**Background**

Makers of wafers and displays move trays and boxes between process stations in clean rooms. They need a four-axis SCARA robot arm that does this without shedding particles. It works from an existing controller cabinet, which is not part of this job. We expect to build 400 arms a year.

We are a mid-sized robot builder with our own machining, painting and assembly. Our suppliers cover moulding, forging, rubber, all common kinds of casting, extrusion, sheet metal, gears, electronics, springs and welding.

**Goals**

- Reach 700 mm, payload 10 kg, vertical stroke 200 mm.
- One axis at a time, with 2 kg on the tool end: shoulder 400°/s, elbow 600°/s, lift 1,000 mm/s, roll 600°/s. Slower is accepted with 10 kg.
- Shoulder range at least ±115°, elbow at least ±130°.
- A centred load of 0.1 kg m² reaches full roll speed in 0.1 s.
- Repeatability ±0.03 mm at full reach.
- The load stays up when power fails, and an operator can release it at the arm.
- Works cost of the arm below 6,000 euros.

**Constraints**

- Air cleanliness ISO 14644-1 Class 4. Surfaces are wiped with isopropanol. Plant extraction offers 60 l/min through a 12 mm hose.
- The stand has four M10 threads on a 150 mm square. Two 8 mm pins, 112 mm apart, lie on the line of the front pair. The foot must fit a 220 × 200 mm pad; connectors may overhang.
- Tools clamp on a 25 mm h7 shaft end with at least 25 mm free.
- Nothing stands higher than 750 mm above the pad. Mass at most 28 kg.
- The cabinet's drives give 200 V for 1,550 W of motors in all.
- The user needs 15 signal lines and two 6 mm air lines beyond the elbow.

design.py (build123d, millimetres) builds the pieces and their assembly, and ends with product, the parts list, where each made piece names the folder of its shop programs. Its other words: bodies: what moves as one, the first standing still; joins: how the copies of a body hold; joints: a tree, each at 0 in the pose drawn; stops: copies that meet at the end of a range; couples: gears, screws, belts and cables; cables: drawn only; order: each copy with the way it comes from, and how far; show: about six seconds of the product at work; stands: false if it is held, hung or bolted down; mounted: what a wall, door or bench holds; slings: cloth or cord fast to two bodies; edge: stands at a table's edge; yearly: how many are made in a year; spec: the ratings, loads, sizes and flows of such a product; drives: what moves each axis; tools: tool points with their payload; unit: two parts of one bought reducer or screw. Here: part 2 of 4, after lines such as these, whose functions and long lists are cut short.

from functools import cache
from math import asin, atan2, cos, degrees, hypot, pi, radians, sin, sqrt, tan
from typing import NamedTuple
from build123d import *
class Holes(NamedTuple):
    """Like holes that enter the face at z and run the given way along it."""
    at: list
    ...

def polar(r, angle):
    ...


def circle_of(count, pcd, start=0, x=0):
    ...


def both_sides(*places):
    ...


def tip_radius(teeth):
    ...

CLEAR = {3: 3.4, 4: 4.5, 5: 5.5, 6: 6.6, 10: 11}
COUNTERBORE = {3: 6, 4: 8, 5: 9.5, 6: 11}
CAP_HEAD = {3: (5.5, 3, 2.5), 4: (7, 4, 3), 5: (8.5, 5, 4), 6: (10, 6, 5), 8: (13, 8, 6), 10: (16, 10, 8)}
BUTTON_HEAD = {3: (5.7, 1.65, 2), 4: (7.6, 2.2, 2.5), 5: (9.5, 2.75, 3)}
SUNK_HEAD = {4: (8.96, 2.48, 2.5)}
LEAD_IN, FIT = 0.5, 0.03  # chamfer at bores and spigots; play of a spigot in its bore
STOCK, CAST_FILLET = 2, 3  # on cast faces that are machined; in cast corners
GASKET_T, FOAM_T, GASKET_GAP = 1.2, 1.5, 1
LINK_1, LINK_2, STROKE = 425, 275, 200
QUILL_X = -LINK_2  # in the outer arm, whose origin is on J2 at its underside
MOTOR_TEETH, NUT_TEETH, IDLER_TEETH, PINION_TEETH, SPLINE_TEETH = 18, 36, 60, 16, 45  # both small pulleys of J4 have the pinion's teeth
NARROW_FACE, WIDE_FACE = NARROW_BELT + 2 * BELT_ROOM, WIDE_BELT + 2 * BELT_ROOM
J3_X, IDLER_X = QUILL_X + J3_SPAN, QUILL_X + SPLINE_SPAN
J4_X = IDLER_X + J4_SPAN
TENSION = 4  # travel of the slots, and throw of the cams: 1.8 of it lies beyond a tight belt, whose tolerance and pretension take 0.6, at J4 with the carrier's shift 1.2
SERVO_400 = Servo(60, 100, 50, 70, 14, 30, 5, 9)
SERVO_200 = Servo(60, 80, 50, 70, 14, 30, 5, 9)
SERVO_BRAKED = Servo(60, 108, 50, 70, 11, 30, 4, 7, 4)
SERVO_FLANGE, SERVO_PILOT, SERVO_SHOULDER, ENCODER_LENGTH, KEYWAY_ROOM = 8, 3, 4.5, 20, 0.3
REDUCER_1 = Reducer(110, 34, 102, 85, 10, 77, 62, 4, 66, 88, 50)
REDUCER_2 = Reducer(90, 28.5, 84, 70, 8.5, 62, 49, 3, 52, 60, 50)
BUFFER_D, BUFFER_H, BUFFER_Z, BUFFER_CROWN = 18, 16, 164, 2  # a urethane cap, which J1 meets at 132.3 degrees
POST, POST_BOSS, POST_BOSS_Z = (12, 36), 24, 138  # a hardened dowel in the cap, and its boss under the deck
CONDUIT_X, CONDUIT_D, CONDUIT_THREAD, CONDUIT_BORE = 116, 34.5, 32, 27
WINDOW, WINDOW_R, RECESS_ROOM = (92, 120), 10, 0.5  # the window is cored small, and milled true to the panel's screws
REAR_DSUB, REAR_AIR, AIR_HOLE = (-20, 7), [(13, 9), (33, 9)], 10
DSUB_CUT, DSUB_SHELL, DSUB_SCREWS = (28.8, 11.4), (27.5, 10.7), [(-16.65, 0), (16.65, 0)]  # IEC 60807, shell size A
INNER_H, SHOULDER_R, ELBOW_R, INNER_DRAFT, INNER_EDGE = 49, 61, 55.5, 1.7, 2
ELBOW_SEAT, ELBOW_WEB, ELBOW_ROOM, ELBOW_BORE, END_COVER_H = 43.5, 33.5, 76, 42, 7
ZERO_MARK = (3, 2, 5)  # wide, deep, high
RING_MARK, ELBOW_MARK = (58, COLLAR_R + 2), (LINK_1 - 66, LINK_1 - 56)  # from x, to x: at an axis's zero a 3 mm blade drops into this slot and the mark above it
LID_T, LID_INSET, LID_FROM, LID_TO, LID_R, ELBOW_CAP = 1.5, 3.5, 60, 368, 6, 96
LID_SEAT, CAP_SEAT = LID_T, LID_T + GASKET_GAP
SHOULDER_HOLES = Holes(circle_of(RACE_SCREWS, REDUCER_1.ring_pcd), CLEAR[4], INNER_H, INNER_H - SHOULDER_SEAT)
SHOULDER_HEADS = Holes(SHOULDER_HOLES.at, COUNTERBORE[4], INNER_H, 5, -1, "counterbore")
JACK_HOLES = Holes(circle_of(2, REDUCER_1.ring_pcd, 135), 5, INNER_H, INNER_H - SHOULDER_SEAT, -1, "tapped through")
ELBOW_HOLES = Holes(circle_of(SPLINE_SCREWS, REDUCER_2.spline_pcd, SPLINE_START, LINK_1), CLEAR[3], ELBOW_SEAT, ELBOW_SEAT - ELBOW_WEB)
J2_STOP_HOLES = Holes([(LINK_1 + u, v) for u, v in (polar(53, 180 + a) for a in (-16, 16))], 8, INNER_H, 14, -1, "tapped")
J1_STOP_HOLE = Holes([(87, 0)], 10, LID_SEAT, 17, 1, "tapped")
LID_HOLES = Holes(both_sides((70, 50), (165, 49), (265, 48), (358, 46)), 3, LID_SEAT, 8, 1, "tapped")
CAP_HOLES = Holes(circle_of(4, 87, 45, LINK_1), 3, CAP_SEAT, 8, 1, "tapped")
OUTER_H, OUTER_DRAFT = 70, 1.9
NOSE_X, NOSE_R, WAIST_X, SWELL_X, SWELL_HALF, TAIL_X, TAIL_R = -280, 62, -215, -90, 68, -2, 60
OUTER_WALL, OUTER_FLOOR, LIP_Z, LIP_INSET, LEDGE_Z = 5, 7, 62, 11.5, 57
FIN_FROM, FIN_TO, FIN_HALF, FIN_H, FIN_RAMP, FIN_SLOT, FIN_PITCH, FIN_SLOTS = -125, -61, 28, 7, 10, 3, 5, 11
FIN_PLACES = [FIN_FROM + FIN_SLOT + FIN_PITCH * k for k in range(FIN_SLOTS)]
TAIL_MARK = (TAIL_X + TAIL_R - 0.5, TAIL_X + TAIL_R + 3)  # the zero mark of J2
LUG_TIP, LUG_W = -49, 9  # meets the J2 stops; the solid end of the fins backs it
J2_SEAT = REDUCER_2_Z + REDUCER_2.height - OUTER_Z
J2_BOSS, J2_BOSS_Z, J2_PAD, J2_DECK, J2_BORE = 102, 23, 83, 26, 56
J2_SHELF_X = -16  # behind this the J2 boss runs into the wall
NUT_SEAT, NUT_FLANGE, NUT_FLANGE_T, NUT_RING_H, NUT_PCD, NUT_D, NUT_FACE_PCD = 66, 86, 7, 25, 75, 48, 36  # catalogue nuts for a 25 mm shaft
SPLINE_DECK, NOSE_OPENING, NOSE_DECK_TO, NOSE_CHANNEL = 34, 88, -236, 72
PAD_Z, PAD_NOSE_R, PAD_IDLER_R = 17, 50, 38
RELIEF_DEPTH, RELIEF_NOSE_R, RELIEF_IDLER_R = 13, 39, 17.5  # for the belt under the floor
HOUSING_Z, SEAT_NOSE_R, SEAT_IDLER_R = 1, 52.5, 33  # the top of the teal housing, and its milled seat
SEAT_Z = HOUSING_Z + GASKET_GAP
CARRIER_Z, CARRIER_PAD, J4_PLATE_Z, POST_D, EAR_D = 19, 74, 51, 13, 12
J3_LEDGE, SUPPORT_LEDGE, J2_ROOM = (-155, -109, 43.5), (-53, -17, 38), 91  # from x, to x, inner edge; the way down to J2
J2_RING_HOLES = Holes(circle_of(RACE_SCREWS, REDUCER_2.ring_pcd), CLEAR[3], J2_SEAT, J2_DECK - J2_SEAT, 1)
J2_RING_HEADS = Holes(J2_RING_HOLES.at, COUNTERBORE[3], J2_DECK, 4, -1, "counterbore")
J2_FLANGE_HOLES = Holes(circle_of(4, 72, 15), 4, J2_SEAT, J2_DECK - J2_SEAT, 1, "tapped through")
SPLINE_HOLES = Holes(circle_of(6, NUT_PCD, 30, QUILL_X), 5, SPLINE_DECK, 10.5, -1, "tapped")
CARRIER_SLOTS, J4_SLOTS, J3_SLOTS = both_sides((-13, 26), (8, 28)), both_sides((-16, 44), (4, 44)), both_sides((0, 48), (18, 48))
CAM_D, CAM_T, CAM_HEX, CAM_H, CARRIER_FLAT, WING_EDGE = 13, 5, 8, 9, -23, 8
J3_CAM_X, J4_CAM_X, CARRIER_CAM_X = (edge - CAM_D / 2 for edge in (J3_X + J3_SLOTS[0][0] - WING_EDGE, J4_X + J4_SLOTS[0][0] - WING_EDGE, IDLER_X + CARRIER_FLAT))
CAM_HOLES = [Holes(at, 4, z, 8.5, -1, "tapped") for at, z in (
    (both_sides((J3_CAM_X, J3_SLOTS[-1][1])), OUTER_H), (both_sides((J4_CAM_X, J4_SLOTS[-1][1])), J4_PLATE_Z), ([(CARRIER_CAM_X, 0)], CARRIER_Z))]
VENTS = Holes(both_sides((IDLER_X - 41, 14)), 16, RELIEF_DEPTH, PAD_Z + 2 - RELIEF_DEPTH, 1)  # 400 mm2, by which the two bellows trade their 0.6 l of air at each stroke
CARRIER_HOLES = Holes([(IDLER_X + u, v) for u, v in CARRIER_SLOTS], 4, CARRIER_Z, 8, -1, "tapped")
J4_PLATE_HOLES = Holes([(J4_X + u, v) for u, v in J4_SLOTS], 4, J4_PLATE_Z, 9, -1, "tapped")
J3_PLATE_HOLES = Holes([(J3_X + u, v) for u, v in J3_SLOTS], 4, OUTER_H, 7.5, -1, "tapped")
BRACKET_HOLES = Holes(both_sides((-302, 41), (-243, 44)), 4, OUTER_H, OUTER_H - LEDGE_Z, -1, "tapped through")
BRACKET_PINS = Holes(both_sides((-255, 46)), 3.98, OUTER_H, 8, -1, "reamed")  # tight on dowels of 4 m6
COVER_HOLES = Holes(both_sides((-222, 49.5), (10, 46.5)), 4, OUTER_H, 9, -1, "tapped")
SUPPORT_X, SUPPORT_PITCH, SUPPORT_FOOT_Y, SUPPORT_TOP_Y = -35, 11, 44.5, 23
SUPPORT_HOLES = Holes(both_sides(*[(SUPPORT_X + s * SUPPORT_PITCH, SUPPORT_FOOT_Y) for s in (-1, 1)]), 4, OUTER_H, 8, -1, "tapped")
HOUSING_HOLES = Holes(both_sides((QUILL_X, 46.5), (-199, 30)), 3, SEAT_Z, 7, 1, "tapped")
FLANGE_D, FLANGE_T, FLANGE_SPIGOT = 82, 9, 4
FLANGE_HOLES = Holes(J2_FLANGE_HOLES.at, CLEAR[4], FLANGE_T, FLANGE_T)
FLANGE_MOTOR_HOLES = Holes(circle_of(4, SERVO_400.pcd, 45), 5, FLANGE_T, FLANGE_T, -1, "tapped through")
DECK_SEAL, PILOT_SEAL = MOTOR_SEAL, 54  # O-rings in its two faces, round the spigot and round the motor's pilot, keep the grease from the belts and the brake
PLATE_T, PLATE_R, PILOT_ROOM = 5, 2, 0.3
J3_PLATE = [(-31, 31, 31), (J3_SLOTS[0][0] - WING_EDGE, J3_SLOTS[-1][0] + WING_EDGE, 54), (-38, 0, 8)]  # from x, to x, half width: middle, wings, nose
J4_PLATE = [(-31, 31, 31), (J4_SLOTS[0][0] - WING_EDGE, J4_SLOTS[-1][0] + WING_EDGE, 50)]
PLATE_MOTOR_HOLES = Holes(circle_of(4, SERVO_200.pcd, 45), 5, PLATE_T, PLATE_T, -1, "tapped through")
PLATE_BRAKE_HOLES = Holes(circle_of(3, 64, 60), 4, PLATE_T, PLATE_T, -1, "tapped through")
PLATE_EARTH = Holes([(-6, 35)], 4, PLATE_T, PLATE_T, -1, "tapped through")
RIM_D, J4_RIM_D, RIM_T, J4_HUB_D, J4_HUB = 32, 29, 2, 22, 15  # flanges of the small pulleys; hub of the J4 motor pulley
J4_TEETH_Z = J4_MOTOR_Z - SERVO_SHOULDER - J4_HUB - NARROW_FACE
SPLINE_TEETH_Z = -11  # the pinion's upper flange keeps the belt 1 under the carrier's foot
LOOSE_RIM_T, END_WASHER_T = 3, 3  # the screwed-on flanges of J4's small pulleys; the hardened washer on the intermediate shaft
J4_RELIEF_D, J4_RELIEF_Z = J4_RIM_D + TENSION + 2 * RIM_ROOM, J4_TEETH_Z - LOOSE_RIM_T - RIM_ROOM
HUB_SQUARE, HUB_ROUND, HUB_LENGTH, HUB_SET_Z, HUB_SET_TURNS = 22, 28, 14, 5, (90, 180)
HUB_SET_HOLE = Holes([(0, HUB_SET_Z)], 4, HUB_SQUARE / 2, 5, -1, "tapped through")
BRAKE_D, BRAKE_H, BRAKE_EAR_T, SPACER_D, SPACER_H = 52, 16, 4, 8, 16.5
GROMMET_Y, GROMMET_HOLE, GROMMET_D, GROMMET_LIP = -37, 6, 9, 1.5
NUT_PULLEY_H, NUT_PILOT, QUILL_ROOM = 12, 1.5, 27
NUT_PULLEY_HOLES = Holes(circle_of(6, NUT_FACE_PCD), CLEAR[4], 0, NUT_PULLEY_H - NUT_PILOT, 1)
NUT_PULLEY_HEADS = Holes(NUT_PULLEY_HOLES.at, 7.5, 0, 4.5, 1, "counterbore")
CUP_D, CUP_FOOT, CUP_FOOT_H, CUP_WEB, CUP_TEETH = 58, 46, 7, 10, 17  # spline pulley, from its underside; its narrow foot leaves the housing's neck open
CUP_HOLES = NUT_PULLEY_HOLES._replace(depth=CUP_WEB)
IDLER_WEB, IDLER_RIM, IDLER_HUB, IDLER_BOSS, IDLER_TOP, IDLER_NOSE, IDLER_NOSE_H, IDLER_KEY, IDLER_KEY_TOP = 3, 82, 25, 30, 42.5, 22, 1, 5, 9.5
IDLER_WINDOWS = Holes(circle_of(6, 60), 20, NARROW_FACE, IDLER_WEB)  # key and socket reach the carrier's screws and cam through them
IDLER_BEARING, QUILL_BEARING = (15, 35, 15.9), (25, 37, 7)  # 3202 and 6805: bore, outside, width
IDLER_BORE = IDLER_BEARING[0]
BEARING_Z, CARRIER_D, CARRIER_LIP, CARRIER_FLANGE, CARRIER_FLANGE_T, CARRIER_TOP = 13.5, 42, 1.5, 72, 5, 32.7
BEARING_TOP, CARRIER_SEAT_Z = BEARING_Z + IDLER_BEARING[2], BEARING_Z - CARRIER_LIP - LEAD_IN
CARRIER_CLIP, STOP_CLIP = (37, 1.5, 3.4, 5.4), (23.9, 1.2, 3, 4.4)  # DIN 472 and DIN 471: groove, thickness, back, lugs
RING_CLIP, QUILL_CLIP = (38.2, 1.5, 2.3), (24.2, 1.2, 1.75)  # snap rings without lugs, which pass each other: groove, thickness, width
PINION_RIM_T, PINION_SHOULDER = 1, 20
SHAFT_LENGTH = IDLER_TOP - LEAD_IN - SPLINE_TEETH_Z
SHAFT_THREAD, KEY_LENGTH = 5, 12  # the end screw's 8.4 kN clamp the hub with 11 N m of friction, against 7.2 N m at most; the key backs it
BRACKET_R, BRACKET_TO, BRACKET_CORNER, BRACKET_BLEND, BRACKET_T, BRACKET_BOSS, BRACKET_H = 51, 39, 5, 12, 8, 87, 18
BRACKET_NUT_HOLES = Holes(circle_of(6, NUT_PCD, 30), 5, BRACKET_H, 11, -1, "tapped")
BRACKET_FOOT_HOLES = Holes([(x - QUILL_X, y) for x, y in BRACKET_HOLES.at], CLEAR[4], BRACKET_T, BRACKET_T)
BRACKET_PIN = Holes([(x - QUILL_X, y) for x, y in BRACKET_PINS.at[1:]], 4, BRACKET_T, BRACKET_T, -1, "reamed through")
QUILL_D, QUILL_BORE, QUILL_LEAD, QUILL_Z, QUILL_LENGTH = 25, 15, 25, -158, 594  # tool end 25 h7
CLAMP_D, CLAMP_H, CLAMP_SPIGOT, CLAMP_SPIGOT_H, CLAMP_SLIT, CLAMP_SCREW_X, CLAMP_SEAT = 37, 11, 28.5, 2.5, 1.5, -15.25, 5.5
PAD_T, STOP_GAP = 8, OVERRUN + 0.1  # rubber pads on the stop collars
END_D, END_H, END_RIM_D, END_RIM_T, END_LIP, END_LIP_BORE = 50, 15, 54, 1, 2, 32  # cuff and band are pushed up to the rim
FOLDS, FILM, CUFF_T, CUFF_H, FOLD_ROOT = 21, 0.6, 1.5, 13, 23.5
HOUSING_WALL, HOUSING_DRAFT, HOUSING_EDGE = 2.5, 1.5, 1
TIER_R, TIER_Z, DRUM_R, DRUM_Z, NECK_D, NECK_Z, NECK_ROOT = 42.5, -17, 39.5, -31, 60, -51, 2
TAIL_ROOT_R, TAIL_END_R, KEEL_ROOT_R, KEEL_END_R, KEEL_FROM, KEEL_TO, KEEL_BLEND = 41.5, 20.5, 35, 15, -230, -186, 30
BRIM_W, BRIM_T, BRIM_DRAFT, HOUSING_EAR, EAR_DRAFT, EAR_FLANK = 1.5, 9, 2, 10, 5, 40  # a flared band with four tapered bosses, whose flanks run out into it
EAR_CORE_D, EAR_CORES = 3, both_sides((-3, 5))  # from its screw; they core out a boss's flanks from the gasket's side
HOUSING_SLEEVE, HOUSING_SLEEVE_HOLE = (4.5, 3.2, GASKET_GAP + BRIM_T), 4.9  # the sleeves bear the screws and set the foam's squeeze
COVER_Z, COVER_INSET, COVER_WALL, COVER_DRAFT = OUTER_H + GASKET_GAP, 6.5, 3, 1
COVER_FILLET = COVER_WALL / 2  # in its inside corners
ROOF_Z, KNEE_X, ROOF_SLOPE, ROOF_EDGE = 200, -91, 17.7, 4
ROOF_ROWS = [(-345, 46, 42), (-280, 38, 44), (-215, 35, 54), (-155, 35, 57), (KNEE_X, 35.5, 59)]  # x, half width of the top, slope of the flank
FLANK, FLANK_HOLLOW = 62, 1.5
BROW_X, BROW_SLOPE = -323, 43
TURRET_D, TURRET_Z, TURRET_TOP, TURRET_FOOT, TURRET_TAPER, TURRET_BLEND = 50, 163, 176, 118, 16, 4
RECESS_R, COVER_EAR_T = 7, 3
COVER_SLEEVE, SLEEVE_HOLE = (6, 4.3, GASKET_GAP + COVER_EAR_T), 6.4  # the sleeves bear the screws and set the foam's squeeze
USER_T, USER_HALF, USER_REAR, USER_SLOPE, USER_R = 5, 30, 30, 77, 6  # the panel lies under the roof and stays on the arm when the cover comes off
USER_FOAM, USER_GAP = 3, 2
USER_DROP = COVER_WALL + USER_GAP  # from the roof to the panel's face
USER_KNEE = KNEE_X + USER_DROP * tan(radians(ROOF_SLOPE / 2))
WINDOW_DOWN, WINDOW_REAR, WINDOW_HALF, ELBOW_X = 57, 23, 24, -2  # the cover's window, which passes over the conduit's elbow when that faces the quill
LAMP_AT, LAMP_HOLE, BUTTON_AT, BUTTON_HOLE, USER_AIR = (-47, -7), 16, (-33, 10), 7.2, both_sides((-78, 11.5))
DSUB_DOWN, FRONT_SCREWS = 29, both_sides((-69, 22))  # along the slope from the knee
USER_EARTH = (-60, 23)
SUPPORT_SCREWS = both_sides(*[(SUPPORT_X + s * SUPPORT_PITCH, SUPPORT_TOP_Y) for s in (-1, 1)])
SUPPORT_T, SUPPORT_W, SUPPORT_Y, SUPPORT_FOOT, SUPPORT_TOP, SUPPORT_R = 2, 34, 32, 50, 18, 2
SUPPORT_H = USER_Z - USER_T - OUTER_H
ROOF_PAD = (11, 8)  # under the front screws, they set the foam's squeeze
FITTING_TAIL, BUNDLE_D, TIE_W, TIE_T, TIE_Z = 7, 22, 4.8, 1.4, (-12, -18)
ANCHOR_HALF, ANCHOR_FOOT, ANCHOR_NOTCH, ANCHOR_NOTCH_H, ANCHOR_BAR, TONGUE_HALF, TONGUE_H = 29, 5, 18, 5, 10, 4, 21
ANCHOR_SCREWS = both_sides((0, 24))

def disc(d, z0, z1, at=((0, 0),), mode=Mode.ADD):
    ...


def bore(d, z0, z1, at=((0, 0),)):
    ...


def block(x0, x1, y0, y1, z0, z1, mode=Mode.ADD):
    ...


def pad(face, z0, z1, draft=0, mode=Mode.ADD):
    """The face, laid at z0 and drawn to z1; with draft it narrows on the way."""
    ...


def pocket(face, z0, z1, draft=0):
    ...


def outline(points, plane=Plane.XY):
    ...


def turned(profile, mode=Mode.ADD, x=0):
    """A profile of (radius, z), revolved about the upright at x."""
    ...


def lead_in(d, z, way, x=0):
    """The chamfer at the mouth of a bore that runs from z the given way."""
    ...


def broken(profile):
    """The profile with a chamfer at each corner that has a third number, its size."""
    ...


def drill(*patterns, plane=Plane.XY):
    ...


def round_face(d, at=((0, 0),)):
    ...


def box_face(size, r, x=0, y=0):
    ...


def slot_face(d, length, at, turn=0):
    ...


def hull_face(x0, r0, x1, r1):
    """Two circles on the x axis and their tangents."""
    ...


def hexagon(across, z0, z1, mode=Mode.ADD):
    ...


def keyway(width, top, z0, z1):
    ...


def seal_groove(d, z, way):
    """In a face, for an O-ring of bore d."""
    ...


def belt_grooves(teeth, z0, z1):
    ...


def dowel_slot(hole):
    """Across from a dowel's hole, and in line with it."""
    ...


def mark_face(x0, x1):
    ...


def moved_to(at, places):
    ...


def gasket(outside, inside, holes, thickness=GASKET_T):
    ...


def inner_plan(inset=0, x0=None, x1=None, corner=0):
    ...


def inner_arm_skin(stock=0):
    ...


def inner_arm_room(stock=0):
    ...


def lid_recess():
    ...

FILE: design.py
def make_inner_arm():
    elbow = [(LINK_1, 0)]
    wide, deep, high = ZERO_MARK
    with BuildPart() as arm:
        add(inner_arm_skin())
        add(inner_arm_room(), mode=Mode.SUBTRACT)
        lead_in(REDUCER_1.outside, 0, 1)
        bore(REDUCER_2.spline, ELBOW_SEAT, INNER_H, elbow)
        lead_in(REDUCER_2.spline, INNER_H, -1, LINK_1)
        bore(ELBOW_BORE, ELBOW_WEB, ELBOW_SEAT, elbow)
        lead_in(ELBOW_BORE, ELBOW_WEB, 1, LINK_1)
        bore(ELBOW_CAP + 2 * RECESS_ROOM, 0, CAP_SEAT, elbow)
        pocket(lid_recess(), 0, LID_SEAT)
        pocket(slot_face(wide, 4, [(-SHOULDER_R + deep - wide / 2 - 2, 0)]), 0, high)
        pocket(mark_face(*ELBOW_MARK), INNER_H - deep, INNER_H)
        drill(SHOULDER_HOLES, SHOULDER_HEADS, JACK_HOLES, ELBOW_HOLES, J2_STOP_HOLES, J1_STOP_HOLE, LID_HOLES, CAP_HOLES)
    return arm.part


def make_inner_arm_lid():
    with BuildPart() as lid:
        pad(inner_plan(LID_INSET, LID_FROM, LID_TO, LID_R), 0, LID_T)
        bore(CLEAR[3], 0, LID_T, LID_HOLES.at)
        bore(CLEAR[10], 0, LID_T, J1_STOP_HOLE.at)
    return lid.part


CAP_SCREWS = moved_to((-LINK_1, 0), CAP_HOLES.at)


def make_elbow_cap():
    with BuildPart() as cap:
        disc(ELBOW_CAP, 0, LID_T)
        bore(CLEAR[3], 0, LID_T, CAP_SCREWS)
    return cap.part


def make_cap_gasket():
    return gasket(round_face(ELBOW_CAP), round_face(ELBOW_ROOM), round_face(CLEAR[3], CAP_SCREWS))


# Outer arm
def outer_plan(inset=0):
    """Tangent arcs: the swell's radius follows from the tail, the waist's from the swell."""
    swell = ((TAIL_X - SWELL_X) ** 2 + SWELL_HALF ** 2 - TAIL_R ** 2) / (2 * (SWELL_HALF - TAIL_R))
    rise = SWELL_HALF - NOSE_R
    waist = ((SWELL_X - WAIST_X) ** 2 + rise ** 2) / (2 * rise) - swell
    hub, hollow, tail = Vector(SWELL_X, SWELL_HALF - swell), Vector(WAIST_X, NOSE_R + waist), Vector(TAIL_X, 0)
    turn, end = (hub + (p - hub).normalized() * (swell - inset) for p in (hollow, tail))
    nose, start, widest = Vector(NOSE_X, NOSE_R - inset), Vector(WAIST_X, NOSE_R - inset), Vector(SWELL_X, SWELL_HALF - inset)
    other = lambda p: Vector(p.X, -p.Y)
    with BuildSketch() as plan:
        with BuildLine():
            ThreePointArc(nose, (NOSE_X - NOSE_R + inset, 0), other(nose))
            Line(other(nose), other(start))
            TangentArc(other(start), other(turn), tangent=(1, 0))
            ThreePointArc(other(turn), other(widest), other(end))
            ThreePointArc(other(end), (TAIL_X + TAIL_R - inset, 0), end)
            ThreePointArc(end, widest, turn)
            TangentArc(start, turn, tangent=(1, 0))
            Line(start, nose)
        make_face()
    return plan.sketch


def fin_pad():
    with BuildSketch() as plan:
        add(box_face((FIN_TO - FIN_FROM + FIN_RAMP, 2 * FIN_HALF), 1, (FIN_FROM - FIN_RAMP + FIN_TO) / 2))
        add(box_face((2 * (LUG_TIP - FIN_TO), LUG_W), 2, FIN_TO))
    return plan.sketch


def outer_arm_skin(stock=0):
    with BuildPart() as skin:
        pad(outer_plan(), 0, OUTER_H + stock, OUTER_DRAFT)
        pad(fin_pad(), 0, -FIN_H, OUTER_DRAFT)
        toe = FIN_FROM - FIN_RAMP
        extrude(outline([(toe - 1, 0), (toe - 1, -FIN_H), (FIN_FROM, -FIN_H), (toe + 1, 0)], Plane.XZ), 2 * FIN_HALF, both=True, mode=Mode.SUBTRACT)
    return skin.part


def ledges():
    """What reaches in from the rim: the nose's deck and the seats of the J3 plate and the supports."""
    with BuildSketch() as plan:
        with Locations((NOSE_DECK_TO, 0)):
            Rectangle(2 * NOSE_R, 2 * SWELL_HALF, align=(Align.MAX, Align.CENTER))
            Rectangle(NOSE_R, NOSE_CHANNEL, mode=Mode.SUBTRACT)
        add(round_face(NOSE_OPENING + 1, [(QUILL_X, 0)]), mode=Mode.SUBTRACT)
        for x0, x1, edge in (J3_LEDGE, SUPPORT_LEDGE):
            for side in (-1, 1):
                add(box_face((x1 - x0, 2 * (SWELL_HALF - edge)), 3, (x0 + x1) / 2, side * SWELL_HALF))
        Circle(J2_ROOM / 2, mode=Mode.SUBTRACT)
        for x, y in COVER_HOLES.at:
            add(slot_face(EAR_D, EAR_D, [(x, y + EAR_D / 2 * y / abs(y))], 90))
    return plan.sketch


def j4_walls():
    """They carry the J4 plate and its cams."""
    x, y = J4_PLATE_HOLES.at[-1]
    return slot_face(POST_D, x - J4_CAM_X, both_sides(((J4_CAM_X + x) / 2, y)))


def outer_arm_room(stock=0):
    top = OUTER_H + stock
    with BuildPart() as floor:
        block(2 * NOSE_X, -NOSE_X, -2 * SWELL_HALF, 2 * SWELL_HALF, 0, OUTER_FLOOR)
        pad(hull_face(QUILL_X, PAD_NOSE_R, IDLER_X, PAD_IDLER_R), 0, PAD_Z)
        disc(NUT_FLANGE, 0, SPLINE_DECK + stock, [(QUILL_X, 0)])
        pad(j4_walls(), 0, J4_PLATE_Z + stock)
        disc(J2_BOSS, 0, J2_BOSS_Z)
        block(J2_SHELF_X, TAIL_X + TAIL_R, -SWELL_HALF, SWELL_HALF, 0, J2_BOSS_Z)
        fillet([e for face in floor.faces().filter_by(Axis.Z) for wire in face.inner_wires() for e in wire.edges()], CAST_FILLET)
        disc(CARRIER_PAD, 0, CARRIER_Z + stock, [(IDLER_X, 0)])
        disc(J2_PAD, 0, J2_DECK + stock)
    with BuildPart() as room:
        pad(outer_plan(OUTER_WALL + OUTER_FLOOR * tan(radians(OUTER_DRAFT))), OUTER_FLOOR, LIP_Z, OUTER_DRAFT)
        levels = room.edges().group_by(Axis.Z)
        fillet(levels[0] + levels[-1], CAST_FILLET)
        pad(outer_plan(LIP_INSET), LIP_Z, top)
        pocket(ledges(), LEDGE_Z, top)
        add(floor.part, mode=Mode.SUBTRACT)
        shelf = room.faces().filter_by_position(Axis.Z, J2_BOSS_Z - 0.01, J2_BOSS_Z + 0.01).filter_by(Axis.Z).sort_by(SortBy.AREA)[-1]
        fillet([e for e in shelf.outer_wire().edges() if e.center().X > J2_SHELF_X + 1], CAST_FILLET)
    return room.part


def housing_seat():
    return hull_face(QUILL_X, SEAT_NOSE_R, IDLER_X, SEAT_IDLER_R)


def belt_relief():
    return hull_face(QUILL_X, RELIEF_NOSE_R, IDLER_X, RELIEF_IDLER_R)


def carrier_slot():
    return slot_face(CARRIER_D + 0.2, TENSION, [(IDLER_X, 0)])


def make_outer_arm():
    with BuildPart() as arm:
        add(outer_arm_skin())
        add(outer_arm_room(), mode=Mode.SUBTRACT)
        pocket(slot_face(FIN_SLOT, 2 * FIN_HALF + 4, [(x, 0) for x in FIN_PLACES], 90), -FIN_H, -1)
        bore(REDUCER_2.outside, 0, J2_SEAT)
        lead_in(REDUCER_2.outside, 0, 1)
        bore(J2_BORE, J2_SEAT, J2_DECK)
        bore(J4_RELIEF_D, J4_RELIEF_Z, J2_DECK, [(J4_X, 0)])
        pocket(housing_seat(), 0, SEAT_Z)
        pocket(belt_relief(), 0, RELIEF_DEPTH)
        pocket(carrier_slot(), CARRIER_SEAT_Z, CARRIER_Z)
        pocket(mark_face(*TAIL_MARK), 0, ZERO_MARK[2])
        bore(NUT_SEAT, 0, SPLINE_DECK, [(QUILL_X, 0)])
        drill(J2_RING_HOLES, J2_RING_HEADS, J2_FLANGE_HOLES, SPLINE_HOLES, CARRIER_HOLES, J4_PLATE_HOLES, J3_PLATE_HOLES,
              BRACKET_HOLES, BRACKET_PINS, COVER_HOLES, SUPPORT_HOLES, HOUSING_HOLES, VENTS, *CAM_HOLES)
    return arm.part


FLANGE_PROFILE = broken([
    (SERVO_400.pilot / 2, -FLANGE_SPIGOT), ((J2_BORE - FIT) / 2, -FLANGE_SPIGOT, LEAD_IN), ((J2_BORE - FIT) / 2, 0), (FLANGE_D / 2, 0, LEAD_IN),
    (FLANGE_D / 2, FLANGE_T, LEAD_IN), (SERVO_400.pilot / 2, FLANGE_T, LEAD_IN)])


def make_j2_motor_flange():
    with BuildPart() as flange:
        turned(FLANGE_PROFILE)
        seal_groove(DECK_SEAL, 0, 1)
        seal_groove(PILOT_SEAL, FLANGE_T, -1)
        drill(FLANGE_HOLES, FLANGE_MOTOR_HOLES)
    return flange.part


def motor_plate_blank(fields, slots):
    with BuildSketch() as blank:
        for x0, x1, half in fields:
            with Locations(((x0 + x1) / 2, 0)):
                Rectangle(x1 - x0, 2 * half)
        fillet(blank.vertices(), PLATE_R)
        Circle((SERVO_200.pilot + PILOT_ROOM) / 2, mode=Mode.SUBTRACT)
        add(slot_face(CLEAR[4], TENSION, slots), mode=Mode.SUBTRACT)
    return blank.sketch


def j3_plate_blank():
    with BuildSketch() as blank:
        add(motor_plate_blank(J3_PLATE, J3_SLOTS))
        add(round_face(GROMMET_HOLE, [(0, GROMMET_Y)]), mode=Mode.SUBTRACT)
    return blank.sketch


def make_j3_motor_plate():
    with BuildPart() as plate:
        pad(j3_plate_blank(), 0, PLATE_T)
        drill(PLATE_MOTOR_HOLES, PLATE_BRAKE_HOLES)
    return plate.part


def make_j4_motor_plate():
    with BuildPart() as plate:
        pad(motor_plate_blank(J4_PLATE, J4_SLOTS), 0, PLATE_T)
        drill(PLATE_MOTOR_HOLES, PLATE_EARTH)
    return plate.part


CAM_PROFILE = broken([(0, 0), (CAM_D / 2, 0, 0.3), (CAM_D / 2, CAM_H), (0, CAM_H)])
CAM_BORE = Holes([(0, -TENSION / 2)], 4.3, CAM_H, CAM_H)  # ISO 273, fine


def cam_hexagon():
    return outline(moved_to(CAM_BORE.at[0], circle_of(6, CAM_HEX / cos(pi / 6))))


def make_tension_cam():
    """Its hexagon is centred on its screw: a socket turns it, and the screw then locks it."""
    with BuildPart() as cam:
        turned(CAM_PROFILE)
        bore(2 * CAM_D, CAM_T, CAM_H)
        pad(cam_hexagon(), CAM_T, CAM_H)
        drill(CAM_BORE)
    return cam.part


# Pulleys, each from the lower end of its teeth unless it says otherwise
J3_PULLEY, J4_PULLEY = (SERVO_200, MOTOR_TEETH, RIM_D, RIM_T), (SERVO_BRAKED, PINION_TEETH, J4_RIM_D, J4_HUB)


def motor_pulley_profile(servo, teeth, flange, hub):
    shaft, tip, rim = servo.shaft / 2, tip_radius(teeth), NARROW_FACE + RIM_T
    neck = [(J4_HUB_D / 2, rim), (J4_HUB_D / 2, NARROW_FACE + hub, LEAD_IN)] if hub > RIM_T else []
    return broken([(shaft, 0), (tip, 0), (tip, NARROW_FACE), (flange / 2, NARROW_FACE), (flange / 2, rim, LEAD_IN), *neck, (shaft, NARROW_FACE + hub, LEAD_IN)])


def motor_pulley(servo, teeth, flange, hub):
    with BuildPart() as pulley:
        turned(motor_pulley_profile(servo, teeth, flange, hub))
        belt_grooves(teeth, 0, NARROW_FACE)
        keyway(servo.key, servo.key_top + KEYWAY_ROOM, 0, NARROW_FACE + hub)
    return pulley.part


def make_j3_motor_pulley():
    return motor_pulley(*J3_PULLEY)


def make_j4_motor_pulley():
    return motor_pulley(*J4_PULLEY)


LOOSE_RIM_PROFILE = broken([(CLEAR[4] / 2, 0), (J4_RIM_D / 2, 0, 0.3), (J4_RIM_D / 2, LOOSE_RIM_T, 1), (CLEAR[4] / 2, LOOSE_RIM_T, (SUNK_HEAD[4][0] - CLEAR[4]) / 2)])


def make_pulley_flange():
    """A countersunk screw centres it, and lies flush over the housing's floor."""
    with BuildPart() as flange:
        turned(LOOSE_RIM_PROFILE)
    return flange.part


def make_shaft_flange():
    """At 42 HRC it bears the end screw across the hub's bore with 750 MPa, of about 1150."""
    with BuildPart() as flange:
        disc(IDLER_HUB - 2, 0, END_WASHER_T)
        bore(CLEAR[SHAFT_THREAD], 0, END_WASHER_T)
    return flange.part

HUB_PROFILE = broken([(SERVO_200.shaft / 2, 0, LEAD_IN), (RIM_D / 2, 0), (RIM_D / 2, RIM_T), (HUB_ROUND / 2, RIM_T), (HUB_ROUND / 2, HUB_LENGTH, LEAD_IN), (SERVO_200.shaft / 2, HUB_LENGTH)])


def make_brake_hub():
    """Its flange closes the J3 pulley, and its square drives the brake's disc."""
    with BuildPart() as hub:
        turned(HUB_PROFILE)
        for turn in range(0, 360, 90):
            with Locations(Rot(0, 0, turn)):
                block(HUB_SQUARE / 2, RIM_D, -RIM_D, RIM_D, RIM_T, HUB_LENGTH, Mode.SUBTRACT)
        keyway(SERVO_200.key, SERVO_200.key_top + KEYWAY_ROOM, 0, HUB_LENGTH)
        for turn in HUB_SET_TURNS:
            drill(HUB_SET_HOLE, plane=Plane.YZ.rotated((0, 0, turn)))
    return hub.part


SPACER_PROFILE = broken([(CLEAR[4] / 2, 0), (SPACER_D / 2, 0), (SPACER_D / 2, SPACER_H, 0.3), (CLEAR[4] / 2, SPACER_H)])


def make_brake_spacer():
    with BuildPart() as spacer:
        turned(SPACER_PROFILE)
    return spacer.part


NUT_PULLEY_PROFILE = broken([
    (QUILL_ROOM / 2, 0), (tip_radius(NUT_TEETH), 0, 1.5), (tip_radius(NUT_TEETH), NUT_PULLEY_H, LEAD_IN), (NUT_D / 2, NUT_PULLEY_H, 0.3),
    (NUT_D / 2, NUT_PULLEY_H - NUT_PILOT), (QUILL_ROOM / 2, NUT_PULLEY_H - NUT_PILOT)])


def make_screw_nut_pulley():
    with BuildPart() as pulley:
        turned(NUT_PULLEY_PROFILE)
        belt_grooves(NUT_TEETH, 0, NUT_PULLEY_H)
        drill(NUT_PULLEY_HOLES, NUT_PULLEY_HEADS)
    return pulley.part


CUP_PROFILE = broken([
    (QUILL_ROOM / 2, 0), (CUP_FOOT / 2, 0, 0.3), (CUP_FOOT / 2, CUP_FOOT_H), (CUP_D / 2, CUP_FOOT_H, 2), (CUP_D / 2, CUP_TEETH), (tip_radius(SPLINE_TEETH), CUP_TEETH),
    (tip_radius(SPLINE_TEETH), CUP_TEETH + WIDE_FACE), (NUT_D / 2, CUP_TEETH + WIDE_FACE, LEAD_IN), (NUT_D / 2, CUP_WEB), (QUILL_ROOM / 2, CUP_WEB)])


def make_spline_pulley():
    """A cup round the spline nut's lower end, from its underside."""
    with BuildPart() as pulley:
        turned(CUP_PROFILE)
        belt_grooves(SPLINE_TEETH, CUP_TEETH, CUP_TEETH + WIDE_FACE)
        drill(CUP_HOLES, NUT_PULLEY_HEADS)
    return pulley.part


IDLER_HUB_Z, IDLER_WEB_Z, IDLER_H = BEARING_TOP - J4_TEETH_Z, NARROW_FACE - IDLER_WEB, IDLER_TOP - J4_TEETH_Z
IDLER_PROFILE = broken([
    (IDLER_BORE / 2, IDLER_HUB_Z), (IDLER_NOSE / 2, IDLER_HUB_Z), (IDLER_NOSE / 2, IDLER_HUB_Z + IDLER_NOSE_H), (IDLER_HUB / 2, IDLER_HUB_Z + IDLER_NOSE_H), (IDLER_HUB / 2, IDLER_WEB_Z),
    (IDLER_RIM / 2, IDLER_WEB_Z), (IDLER_RIM / 2, 0), (tip_radius(IDLER_TEETH), 0, LEAD_IN), (tip_radius(IDLER_TEETH), NARROW_FACE, LEAD_IN),
    (IDLER_BOSS / 2, NARROW_FACE), (IDLER_BOSS / 2, IDLER_H, LEAD_IN), (IDLER_BORE / 2, IDLER_H)])


def make_intermediate_pulley():
    with BuildPart() as pulley:
        turned(IDLER_PROFILE)
        belt_grooves(IDLER_TEETH, 0, NARROW_FACE)
        keyway(IDLER_KEY, IDLER_KEY_TOP + KEYWAY_ROOM, 0, IDLER_H)
        drill(IDLER_WINDOWS)
    return pulley.part


JOURNAL = BEARING_Z - SPLINE_TEETH_Z
SHAFT_PROFILE = broken([
    (0, 0), (tip_radius(PINION_TEETH), 0), (tip_radius(PINION_TEETH), WIDE_FACE), (J4_RIM_D / 2, WIDE_FACE), (J4_RIM_D / 2, WIDE_FACE + PINION_RIM_T),
    (PINION_SHOULDER / 2, WIDE_FACE + PINION_RIM_T), (PINION_SHOULDER / 2, JOURNAL), (IDLER_BORE / 2, JOURNAL), (IDLER_BORE / 2, SHAFT_LENGTH, LEAD_IN), (0, SHAFT_LENGTH)])  # 15 k5, in bearing and hub
SHAFT_ENDS = [Holes([(0, 0)], SERVO_BRAKED.end_screw, 0, 9.5, 1, "tapped"), Holes([(0, 0)], SHAFT_THREAD, SHAFT_LENGTH, 15, -1, "tapped")]
KEY_SEAT = IDLER_KEY_TOP - IDLER_KEY


def key_face():
    """DIN 6885 form AB, from its square end at the shaft's end."""
    with BuildSketch() as face:
        SlotOverall(2 * KEY_LENGTH, IDLER_KEY, rotation=90)
        split(bisect_by=Plane.XZ)
    return face.sketch


def make_intermediate_shaft():
    with BuildPart() as shaft:
        turned(SHAFT_PROFILE)
        belt_grooves(PINION_TEETH, 0, WIDE_FACE)
        extrude(key_face().moved(Pos(KEY_SEAT, 0, SHAFT_LENGTH) * Plane.YZ.location), IDLER_KEY, mode=Mode.SUBTRACT)
        drill(*SHAFT_ENDS)
    return shaft.part


def clip_groove(seat, clip, z):
    """From the far side of a circlip's groove back to the bearing that ends at z."""
    return [(seat / 2, z + clip[1] + 0.1), (clip[0] / 2, z + clip[1] + 0.1), (clip[0] / 2, z), (seat / 2, z)]


CARRIER_FOOT, CARRIER_HEAD = BEARING_Z - CARRIER_LIP - CARRIER_Z, CARRIER_TOP - CARRIER_Z
CARRIER_PROFILE = broken([
    (IDLER_BEARING[1] / 2 - 2, CARRIER_FOOT), (CARRIER_D / 2, CARRIER_FOOT, LEAD_IN), (CARRIER_D / 2, 0), (CARRIER_FLANGE / 2, 0, LEAD_IN), (CARRIER_FLANGE / 2, CARRIER_FLANGE_T, LEAD_IN),
    (CARRIER_D / 2, CARRIER_FLANGE_T), (CARRIER_D / 2, CARRIER_HEAD, LEAD_IN), (IDLER_BEARING[1] / 2, CARRIER_HEAD, LEAD_IN),
    *clip_groove(IDLER_BEARING[1], CARRIER_CLIP, BEARING_TOP - CARRIER_Z), (IDLER_BEARING[1] / 2, BEARING_Z - CARRIER_Z), (IDLER_BEARING[1] / 2 - 2, BEARING_Z - CARRIER_Z)])


def make_bearing_carrier():
    """From the underside of its flange."""
    with BuildPart() as carrier:
        turned(CARRIER_PROFILE)
        block(-CARRIER_FLANGE, CARRIER_FLAT, -CARRIER_FLANGE, CARRIER_FLANGE, 0, CARRIER_FLANGE_T, Mode.SUBTRACT)
        pocket(slot_face(CLEAR[4], TENSION, CARRIER_SLOTS), 0, CARRIER_FLANGE_T)
    return carrier.part


def bracket_plan():
    with BuildSketch() as plan:
        with Locations((NOSE_X - QUILL_X, 0)):
            Circle(BRACKET_R)
            Rectangle(BRACKET_TO - NOSE_X + QUILL_X, 2 * BRACKET_R, align=(Align.MIN, Align.CENTER))
        with Locations((BRACKET_TO, 0)):
            Rectangle(BRACKET_R, 2 * BRACKET_R, align=(Align.MIN, Align.CENTER), mode=Mode.SUBTRACT)
        Circle(BRACKET_BOSS / 2 + 1)
        fillet([v for v in plan.vertices() if abs(v.X - BRACKET_TO) < 0.01 and abs(v.Y) < BRACKET_R - 1], BRACKET_BLEND)
        fillet([v for v in plan.vertices() if abs(v.X - BRACKET_TO) < 0.01 and abs(v.Y) > BRACKET_R - 1], BRACKET_CORNER)
    return plan.sketch


def make_nut_bracket():
    with BuildPart() as bracket:
        pad(bracket_plan(), 0, BRACKET_T)
        disc(BRACKET_BOSS, BRACKET_T, BRACKET_H)
        bore(NUT_SEAT, 0, BRACKET_H)
        lead_in(NUT_SEAT, BRACKET_H, -1)
        drill(BRACKET_NUT_HOLES, BRACKET_FOOT_HOLES, BRACKET_PIN)
        pocket(dowel_slot(BRACKET_PIN), 0, BRACKET_T)
    return bracket.part


# On the quill
CLAMP_PROFILE = broken([
    (QUILL_D / 2, 0, 0.3), (CLAMP_D / 2, 0, LEAD_IN), (CLAMP_D / 2, CLAMP_H, LEAD_IN), (CLAMP_SPIGOT / 2, CLAMP_H),
    (CLAMP_SPIGOT / 2, CLAMP_H + CLAMP_SPIGOT_H), (QUILL_D / 2, CLAMP_H + CLAMP_SPIGOT_H)])
CLAMP_AT = [(CLAMP_SCREW_X, CLAMP_H / 2)]
END_PROFILE = broken([
    (END_LIP_BORE / 2, 0), (END_RIM_D / 2, 0, 0.3), (END_RIM_D / 2, END_RIM_T), (END_D / 2, END_RIM_T), (END_D / 2, END_H, 1), (QUILL_BEARING[1] / 2, END_H, LEAD_IN),
    *clip_groove(QUILL_BEARING[1], RING_CLIP, END_LIP + QUILL_BEARING[2]), (QUILL_BEARING[1] / 2, END_LIP), (END_LIP_BORE / 2, END_LIP)])


def make_collar():
    """A slit collar; its spigot bears on a bearing's inner ring or carries a pad."""
    with BuildPart() as collar:
        turned(CLAMP_PROFILE)
        block(-CLAMP_D, 0, -CLAMP_SLIT / 2, CLAMP_SLIT / 2, 0, CLAMP_H + CLAMP_SPIGOT_H, Mode.SUBTRACT)
        drill(Holes(CLAMP_AT, 3, 0, CLAMP_D), Holes(CLAMP_AT, CLEAR[3], 0, CLAMP_D, 1), Holes(CLAMP_AT, COUNTERBORE[3], CLAMP_SEAT, CLAMP_D, 1), plane=Plane.XZ)
    return collar.part


def make_stop_pad():
    with BuildPart() as stop:
        disc(CLAMP_D, 0, PAD_T)
        bore(CLAMP_SPIGOT, 0, PAD_T)
    return stop.part


def make_bellows_end_ring():
    with BuildPart() as ring:
        turned(END_PROFILE)
    return ring.part


# Teal housing, in the outer arm's frame
def tier(face, z0, z1, draft=HOUSING_DRAFT):
    with BuildPart() as step:
        pad(face, z0, z1, draft)
        fillet(step.edges().group_by(Axis.Z)[0], HOUSING_EDGE)
    return step.part


def housing_body(wall=0):
    """Its outside, or with wall the room in it."""
    quill, keel_top = [(QUILL_X, 0)], TIER_Z + 2 * HOUSING_WALL
    rise = (TIER_Z - DRUM_Z) / (KEEL_TO - KEEL_FROM)
    with BuildSketch(Plane.XZ) as slope:
        Polygon((KEEL_FROM, DRUM_Z + wall), (QUILL_X, DRUM_Z + wall), (QUILL_X, DRUM_Z - 1), (0, DRUM_Z - 1), (0, DRUM_Z + wall - KEEL_FROM * rise), align=None)
        fillet([v for v in slope.vertices() if abs(v.X - KEEL_FROM) < 0.01], KEEL_BLEND - wall)
    with BuildPart() as keel:
        pad(hull_face(QUILL_X, KEEL_ROOT_R - wall, IDLER_X, KEEL_END_R - wall), keel_top, DRUM_Z + wall, HOUSING_DRAFT)
        extrude(slope.sketch, TIER_R, both=True, mode=Mode.SUBTRACT)
    with BuildPart() as body:
        add(tier(round_face(2 * (TIER_R - wall), quill), HOUSING_Z, TIER_Z + wall))
        add(tier(hull_face(QUILL_X, TAIL_ROOT_R - wall, IDLER_X, TAIL_END_R - wall), HOUSING_Z, TIER_Z - 1 + wall))
        add(tier(round_face(2 * (DRUM_R - wall), quill), keel_top, DRUM_Z + wall))
        add(keel.part)
        pad(round_face(NECK_D + 0.2 + 2 * CUFF_T - 2 * wall, quill), DRUM_Z + HOUSING_WALL, NECK_Z + CUFF_H + wall, 0.6)
        pad(round_face(NECK_D + 0.2 - 2 * wall, quill), NECK_Z + CUFF_H + HOUSING_WALL, NECK_Z, 0.6)
    return body.part


def housing_band():
    return hull_face(QUILL_X, TIER_R + BRIM_W, IDLER_X, TAIL_END_R + BRIM_W)


def at_ears(face):
    """The face at each screw, its x axis square to the wall there."""
    tail = degrees(asin((TAIL_ROOT_R - TAIL_END_R) / (IDLER_X - QUILL_X)))
    return [face.moved(Pos(x, y) * Rot(0, 0, (90 if x == QUILL_X else 90 - tail) * y / abs(y))) for x, y in HOUSING_HOLES.at]


def housing_ears():
    r, root = HOUSING_EAR / 2, 1.5 * HOUSING_EAR
    return at_ears(hull_face(-root, r + root * sin(radians(EAR_FLANK)), 0, r))


def housing_room():
    with BuildPart() as room:
        add(housing_body(HOUSING_WALL))
        for cores in at_ears(round_face(EAR_CORE_D, EAR_CORES)):
            pad(cores, HOUSING_Z, HOUSING_Z - BRIM_T + HOUSING_WALL, HOUSING_DRAFT)
    return room.part


def housing_skin():
    with BuildPart() as skin:
        add(housing_body())
        pad(housing_band(), HOUSING_Z, HOUSING_Z - BRIM_T + 1, BRIM_DRAFT)
        for ear in housing_ears():
            pad(ear, HOUSING_Z, HOUSING_Z - BRIM_T, EAR_DRAFT)
        pad(box_face((6, HOUSING_WALL), 1, QUILL_X - DRUM_R + 1), HOUSING_Z - 3, DRUM_Z + 2, 0.6)
        pad(round_face(NECK_D + 2 * (CUFF_T + NECK_ROOT), [(QUILL_X, 0)]), DRUM_Z, DRUM_Z - NECK_ROOT, 45)
        pocket(round_face(HOUSING_SLEEVE_HOLE, HOUSING_HOLES.at), HOUSING_Z - BRIM_T, HOUSING_Z, 0.6)
    return skin.part


def make_housing_gasket():
    return gasket(housing_band() + housing_ears(), hull_face(QUILL_X, TIER_R - HOUSING_WALL, IDLER_X, TAIL_END_R - HOUSING_WALL), round_face(HOUSING_SLEEVE_HOLE, HOUSING_HOLES.at), FOAM_T)


def make_belt_housing():
    with BuildPart() as housing:
        add(housing_skin())
        add(housing_room(), mode=Mode.SUBTRACT)
    return housing.part


# Cover, in the outer arm's frame
SLOPE = Plane((KNEE_X, 0, ROOF_Z), (cos(radians(ROOF_SLOPE)), 0, sin(radians(ROOF_SLOPE))), (-sin(radians(ROOF_SLOPE)), 0, cos(radians(ROOF_SLOPE))))


def roof_height(x):
    return ROOF_Z + min(x - KNEE_X, 0) * tan(radians(ROOF_SLOPE))


def roof_section(x, top, half, slope, wall):
    """A flat top, a rounded edge and a hollow flank that runs out past the side wall."""
    down, out = Vector(cos(radians(slope)), -sin(radians(slope))), Vector(sin(radians(slope)), cos(radians(slope)))
    edge = Vector(half - wall * tan(radians(slope / 2)), top)
    foot = edge + down * FLANK
    with BuildSketch(Plane.YZ.offset(x)) as section:
        with BuildLine():
            Line((0, top), edge)
            ThreePointArc(edge, (edge + foot) / 2 - out * FLANK_HOLLOW, foot)
            Polyline(foot, (foot.X + 10, foot.Y), (foot.X + 10, 0), (0, 0), (0, top))
        make_face()
        mirror(about=Plane.YZ)
        fillet([v for v in section.vertices() if abs(v.Y - top) < 0.01 and abs(v.X) > 1], ROOF_EDGE + COVER_WALL - wall)
    return section.sketch.face()


def recess_plan(x, y, z, wall=0):
    """The recess of the screw at x, y, at height z; with wall, its back."""
    way = 90 * y / abs(y) if x < TAIL_X else degrees(atan2(y, x - TAIL_X))
    u, v = polar(RECESS_R, way)
    r = RECESS_R + 1.5 + wall * 0.8 - (ROOF_Z + 1 - z) * tan(radians(COVER_DRAFT))
    return slot_face(2 * r, 2 * RECESS_R, [(x + u, y + v)], way)


def corners(part, angle=20):
    """The edges at which its faces meet at more than this angle."""
    normals = {}
    for face in part.faces():
        for edge in face.edges():
            normals.setdefault(edge, []).append(face.normal_at(edge @ 0.5))
    return ShapeList(edge for edge, pair in normals.items() if pair[0].get_angle(pair[-1]) > angle)


@cache
def cover_body(wall=0):
    """The cover's outside, or with wall the room under it."""
    sections = [roof_section(x, roof_height(x) - wall, half, slope, wall) for x, half, slope in ROOF_ROWS]
    with BuildPart() as roof:
        loft(sections)
        extrude(sections[-1], -2 * KNEE_X, dir=(1, 0, 0))
        brow = Vector(BROW_X, roof_height(BROW_X) - wall / cos(radians(BROW_SLOPE)))
        run = Vector(polar(40, BROW_SLOPE))
        extrude(outline([brow - run, brow + run, brow + Vector(-40, 40)], Plane.XZ), 2 * SWELL_HALF, both=True, mode=Mode.SUBTRACT)
    with BuildPart() as body:
        pad(outer_plan(COVER_INSET + wall), COVER_Z, ROOF_Z + 1, COVER_DRAFT)
        add(roof.part, mode=Mode.INTERSECT)
        neck = TURRET_D / 2 - wall
        foot = neck + (TURRET_Z - TURRET_FOOT) * tan(radians(TURRET_TAPER))
        turned([(0, TURRET_FOOT), (foot, TURRET_FOOT), (neck + 0.07, TURRET_Z), (neck - 0.07, TURRET_TOP), (0, TURRET_TOP)], x=QUILL_X)
        fillet([e for e in body.edges().filter_by(GeomType.BSPLINE) if e.is_closed], TURRET_BLEND + wall)
        for x, y in COVER_HOLES.at:
            if wall:
                loft([recess_plan(x, y, z, wall).moved(Pos(0, 0, z)) for z in (COVER_Z, (COVER_Z + ROOF_Z + 1) / 2, ROOF_Z + 1)], mode=Mode.SUBTRACT)
            else:
                pocket(recess_plan(x, y, ROOF_Z + 1), ROOF_Z + 1, COVER_Z + COVER_EAR_T, COVER_DRAFT)
        if wall:
            fillet([e for e in corners(body.part) if e.bounding_box().min.Z < COVER_Z + 1 < e.center().Z], COVER_FILLET)
            fillet([e for e in corners(body.part) if e.center().Z > COVER_Z + 1 and not e.is_closed], COVER_FILLET)
            with Locations(*[SLOPE.location * Pos(u, v, -USER_DROP) for u, v in FRONT_SCREWS]):
                Cone(ROOF_PAD[1] / 2, ROOF_PAD[0] / 2 + 0.5, USER_GAP + 0.5, align=(Align.CENTER, Align.CENTER, Align.MIN), mode=Mode.SUBTRACT)
    return body.part


def cover_window():
    front = SLOPE.from_local_coords((-WINDOW_DOWN, 0)).X
    return box_face((WINDOW_REAR - front, 2 * WINDOW_HALF), USER_R, (WINDOW_REAR + front) / 2)


def cover_openings():
    with BuildPart() as openings:
        pad(cover_window(), ROOF_Z + 1, roof_height(KNEE_X - WINDOW_DOWN) - 2 * COVER_WALL)
        disc(SLEEVE_HOLE, COVER_Z, COVER_Z + COVER_EAR_T, COVER_HOLES.at)
    return openings.part


ROOF_HOLES = Holes(FRONT_SCREWS, CLEAR[3], 0.1, USER_DROP + 0.2)


def make_cover():
    with BuildPart() as cover:
        add(cover_body())
        add(cover_body(COVER_WALL), mode=Mode.SUBTRACT)
        add(cover_openings(), mode=Mode.SUBTRACT)
        drill(ROOF_HOLES, plane=SLOPE)
    return cover.part


def make_cover_gasket():
    with BuildSketch() as inside:
        add(outer_plan(COVER_INSET + COVER_WALL + 1))
        add(round_face(EAR_D, COVER_HOLES.at), mode=Mode.SUBTRACT)
    with BuildSketch() as outside:
        add(outer_plan(COVER_INSET - 0.5))
    return gasket(outside.sketch, inside.sketch, round_face(SLEEVE_HOLE, COVER_HOLES.at), FOAM_T)


# The user panel, from the knee of its face
DOWNHILL = Plane(Rot(0, -ROOF_SLOPE, 0))
USER_SHIFT = USER_KNEE - KNEE_X  # along the slope, from the roof's knee to the panel's
USER_FRONT = Holes(moved_to((USER_SHIFT, 0), FRONT_SCREWS) + [(-DSUB_DOWN, u) for u, _ in DSUB_SCREWS], 3, 0, USER_T, -1, "tapped through")
USER_HOLES = [Holes(moved_to((-USER_KNEE, 0), at), d, 0, USER_T, -1, "tapped through") for d, at in (
    (CONDUIT_THREAD, [(ELBOW_X, 0)]), (3, moved_to((ELBOW_X, 0), ANCHOR_SCREWS)), (4, SUPPORT_SCREWS + [USER_EARTH]))]


def user_outline():
    return box_face((USER_REAR - USER_KNEE + USER_SLOPE, 2 * USER_HALF), USER_R, (USER_REAR - USER_KNEE - USER_SLOPE) / 2)


def user_panel_flat():
    """Unbent: the slope lies toward -x."""
    with BuildSketch() as flat:
        add(user_outline())
        for d, at in ((LAMP_HOLE + 0.2, [LAMP_AT]), (BUTTON_HOLE, [BUTTON_AT]), (AIR_HOLE + 0.2, USER_AIR)):
            add(round_face(d, moved_to((-USER_KNEE, 0), at)), mode=Mode.SUBTRACT)
        add(box_face(DSUB_CUT[::-1], 2, -DSUB_DOWN), mode=Mode.SUBTRACT)
    return flat.sketch


USER_BEND = 2 * USER_T * tan(radians(ROOF_SLOPE / 2))  # from the knee to each end of the bend


def make_user_panel():
    with BuildSketch() as top:
        add(user_panel_flat())
        split(bisect_by=Plane.YZ.offset(USER_BEND), keep=Keep.TOP)
    with BuildSketch() as front:
        add(user_panel_flat())
        split(bisect_by=Plane.YZ.offset(-USER_BEND), keep=Keep.BOTTOM)
    with BuildPart() as panel:
        pad(top.sketch, 0, -USER_T)
        revolve(panel.faces().sort_by(Axis.X)[0], Axis((USER_BEND, 0, -2 * USER_T), (0, -1, 0)), ROOF_SLOPE)
        extrude(front.sketch.moved(DOWNHILL.location), -USER_T)
        drill(*USER_HOLES)
        drill(USER_FRONT, plane=DOWNHILL)
    return panel.part


def user_seal():
    """Strip of foam round the cover's window, on the panel's face."""
    x0, x1 = -WINDOW_DOWN - 4.5, USER_REAR - USER_KNEE - 1
    width = USER_HALF - WINDOW_HALF - 2
    with BuildSketch() as frame:
        add(box_face((x1 - x0, 2 * USER_HALF - 2), USER_R + width, (x0 + x1) / 2))
        add(box_face((x1 - x0 - 2 * width, 2 * WINDOW_HALF + 2), USER_R, (x0 + x1) / 2), mode=Mode.SUBTRACT)
    with BuildSketch() as top:
        add(frame.sketch)
        split(bisect_by=Plane.YZ.offset(USER_BEND), keep=Keep.TOP)
    with BuildSketch() as front:
        add(frame.sketch)
        split(bisect_by=Plane.YZ.offset(-USER_BEND), keep=Keep.BOTTOM)
    with BuildPart() as seal:
        pad(top.sketch, 0, USER_FOAM)
        revolve(seal.faces().group_by(Axis.X)[0], Axis((USER_BEND, 0, -2 * USER_T), (0, -1, 0)), ROOF_SLOPE)
        extrude(front.sketch.moved(DOWNHILL.location), USER_FOAM)
    return seal.part


SUPPORT_HEADS = [(s * SUPPORT_PITCH, SUPPORT_TOP_Y) for s in (-1, 1)]
SUPPORT_FEET = [(s * SUPPORT_PITCH, SUPPORT_FOOT_Y) for s in (-1, 1)]


def make_panel_support():
    """A Z of sheet, from the arm's middle plane at the level of its foot."""
    y, t, h = SUPPORT_Y, SUPPORT_T, SUPPORT_H
    with BuildSketch(Plane.YZ) as section:
        Polygon((y, 0), (SUPPORT_FOOT, 0), (SUPPORT_FOOT, t), (y + t, t), (y + t, h), (SUPPORT_TOP, h), (SUPPORT_TOP, h - t), (y, h - t), align=None)
        for corners, r in ((((y, 0), (y + t, h)), SUPPORT_R + t), (((y + t, t), (y, h - t)), SUPPORT_R)):
            fillet([v for v in section.vertices() if (round(v.X, 3), round(v.Y, 3)) in corners], r)
    with BuildPart() as support:
        extrude(section.sketch, SUPPORT_W / 2, both=True)
        bore(CLEAR[4], 0, t, SUPPORT_FEET)
        bore(CLEAR[4], h - t, h, SUPPORT_HEADS)
    return support.part


# Bought parts
@cache
def cap_screw(d, length):
    across, high, key = CAP_HEAD[d]
    with BuildPart() as screw:
        turned(broken([(0, -length), (d / 2, -length, min(0.12 * d, 0.6)), (d / 2, 0), (across / 2, 0), (across / 2, high, 0.1 * high), (0, high)]))
        hexagon(key, 0.45 * high, high, Mode.SUBTRACT)
    return screw.part


@cache
def button_screw(d, length):
    across, high, key = BUTTON_HEAD[d]
    with BuildPart() as screw:
        turned(broken([(0, -length), (d / 2, -length, 0.12 * d), (d / 2, 0), (across / 2, 0), (across / 2, 0.15 * high), (0.45 * across, 0.4 * high), (0.62 * key, high), (0, high)]))
        hexagon(key, 0.4 * high, high, Mode.SUBTRACT)
    return screw.part


def sunk_screw(d, length):
    """From the top of its head."""
    across, high, key = SUNK_HEAD[d]
    with BuildPart() as screw:
        turned(broken([(0, -length), (d / 2, -length, 0.1 * d), (d / 2, -high), (across / 2, 0), (0, 0)]))
        hexagon(key, -0.6 * high, 0, Mode.SUBTRACT)
    return screw.part


def set_screw(d=4, length=4):
    with BuildPart() as screw:
        turned(broken([(0, -length), (d / 2, -length, 0.12 * d), (d / 2, 0), (0, 0)]))
        hexagon(d / 2, -0.4 * length, 0, Mode.SUBTRACT)
    return screw.part


def tube(outside, inside, length):
    with BuildPart() as ring:
        disc(outside, 0, length)
        bore(inside, 0, length)
    return ring.part


def nut(d, across, high):
    with BuildPart() as body:
        hexagon(across, 0, high)
        bore(d, 0, high)
    return body.part


def stud(d=4, length=12):
    with BuildPart() as body:
        turned(broken([(0, 0), (d / 2, 0), (d / 2, length, 0.12 * d), (0, length)]))
    return body.part


def jack_post():
    """M3 into the panel, 4-40 UNC for the plug's screw."""
    with BuildPart() as post:
        hexagon(4.8, 0, 5)
        disc(3, -6, 0)
        bore(2.8, 1, 5)
    return post.part


def buffer_cap():
    """Its bore is 3% under the post."""
    top, r = BUFFER_H - BUFFER_CROWN, POST[0] / 2 - 0.2
    with BuildPart() as cap:
        turned([(r, 0), (BUFFER_D / 2, 0), (BUFFER_D / 2, BUFFER_H), (0, BUFFER_H), (0, top), (r, top)])
        fillet(cap.edges().filter_by(GeomType.CIRCLE).sort_by(Axis.Z)[-1], 1)
    return cap.part


def end_cover():
    """A rubber-clad steel cup for a seal's bore, with the oversize of ISO 6194; its hollow faces the grease."""
    r, wall = ELBOW_BORE / 2 + 0.15, 1.2
    with BuildPart() as cap:
        turned(broken([(0, 0), (r, 0, LEAD_IN), (r, END_COVER_H, LEAD_IN), (r - wall, END_COVER_H), (r - wall, wall), (0, wall)]))
    return cap.part


def cable_tie():
    """Round the harness and the anchor's tongue; its head lies toward +y."""
    def loop(grown):
        with BuildSketch() as plan:
            Circle(BUNDLE_D / 2 + grown)
            back, half = BUNDLE_D / 2 + SUPPORT_T + grown, TONGUE_HALF + grown / 2
            side = Vector(polar(BUNDLE_D / 2 + grown, 50))
            Polygon((0, 0), (side.X, -side.Y), (back, -half), (back, half), (side.X, side.Y), align=None)
        return plan.sketch

    with BuildPart() as tie:
        pad(loop(TIE_T), -TIE_W / 2, TIE_W / 2)
        pocket(loop(0), -TIE_W / 2, TIE_W / 2)
        block(-3, 3, BUNDLE_D / 2 + TIE_T / 2, BUNDLE_D / 2 + 5.5, -TIE_W / 2, TIE_W / 2)
    return tie.part
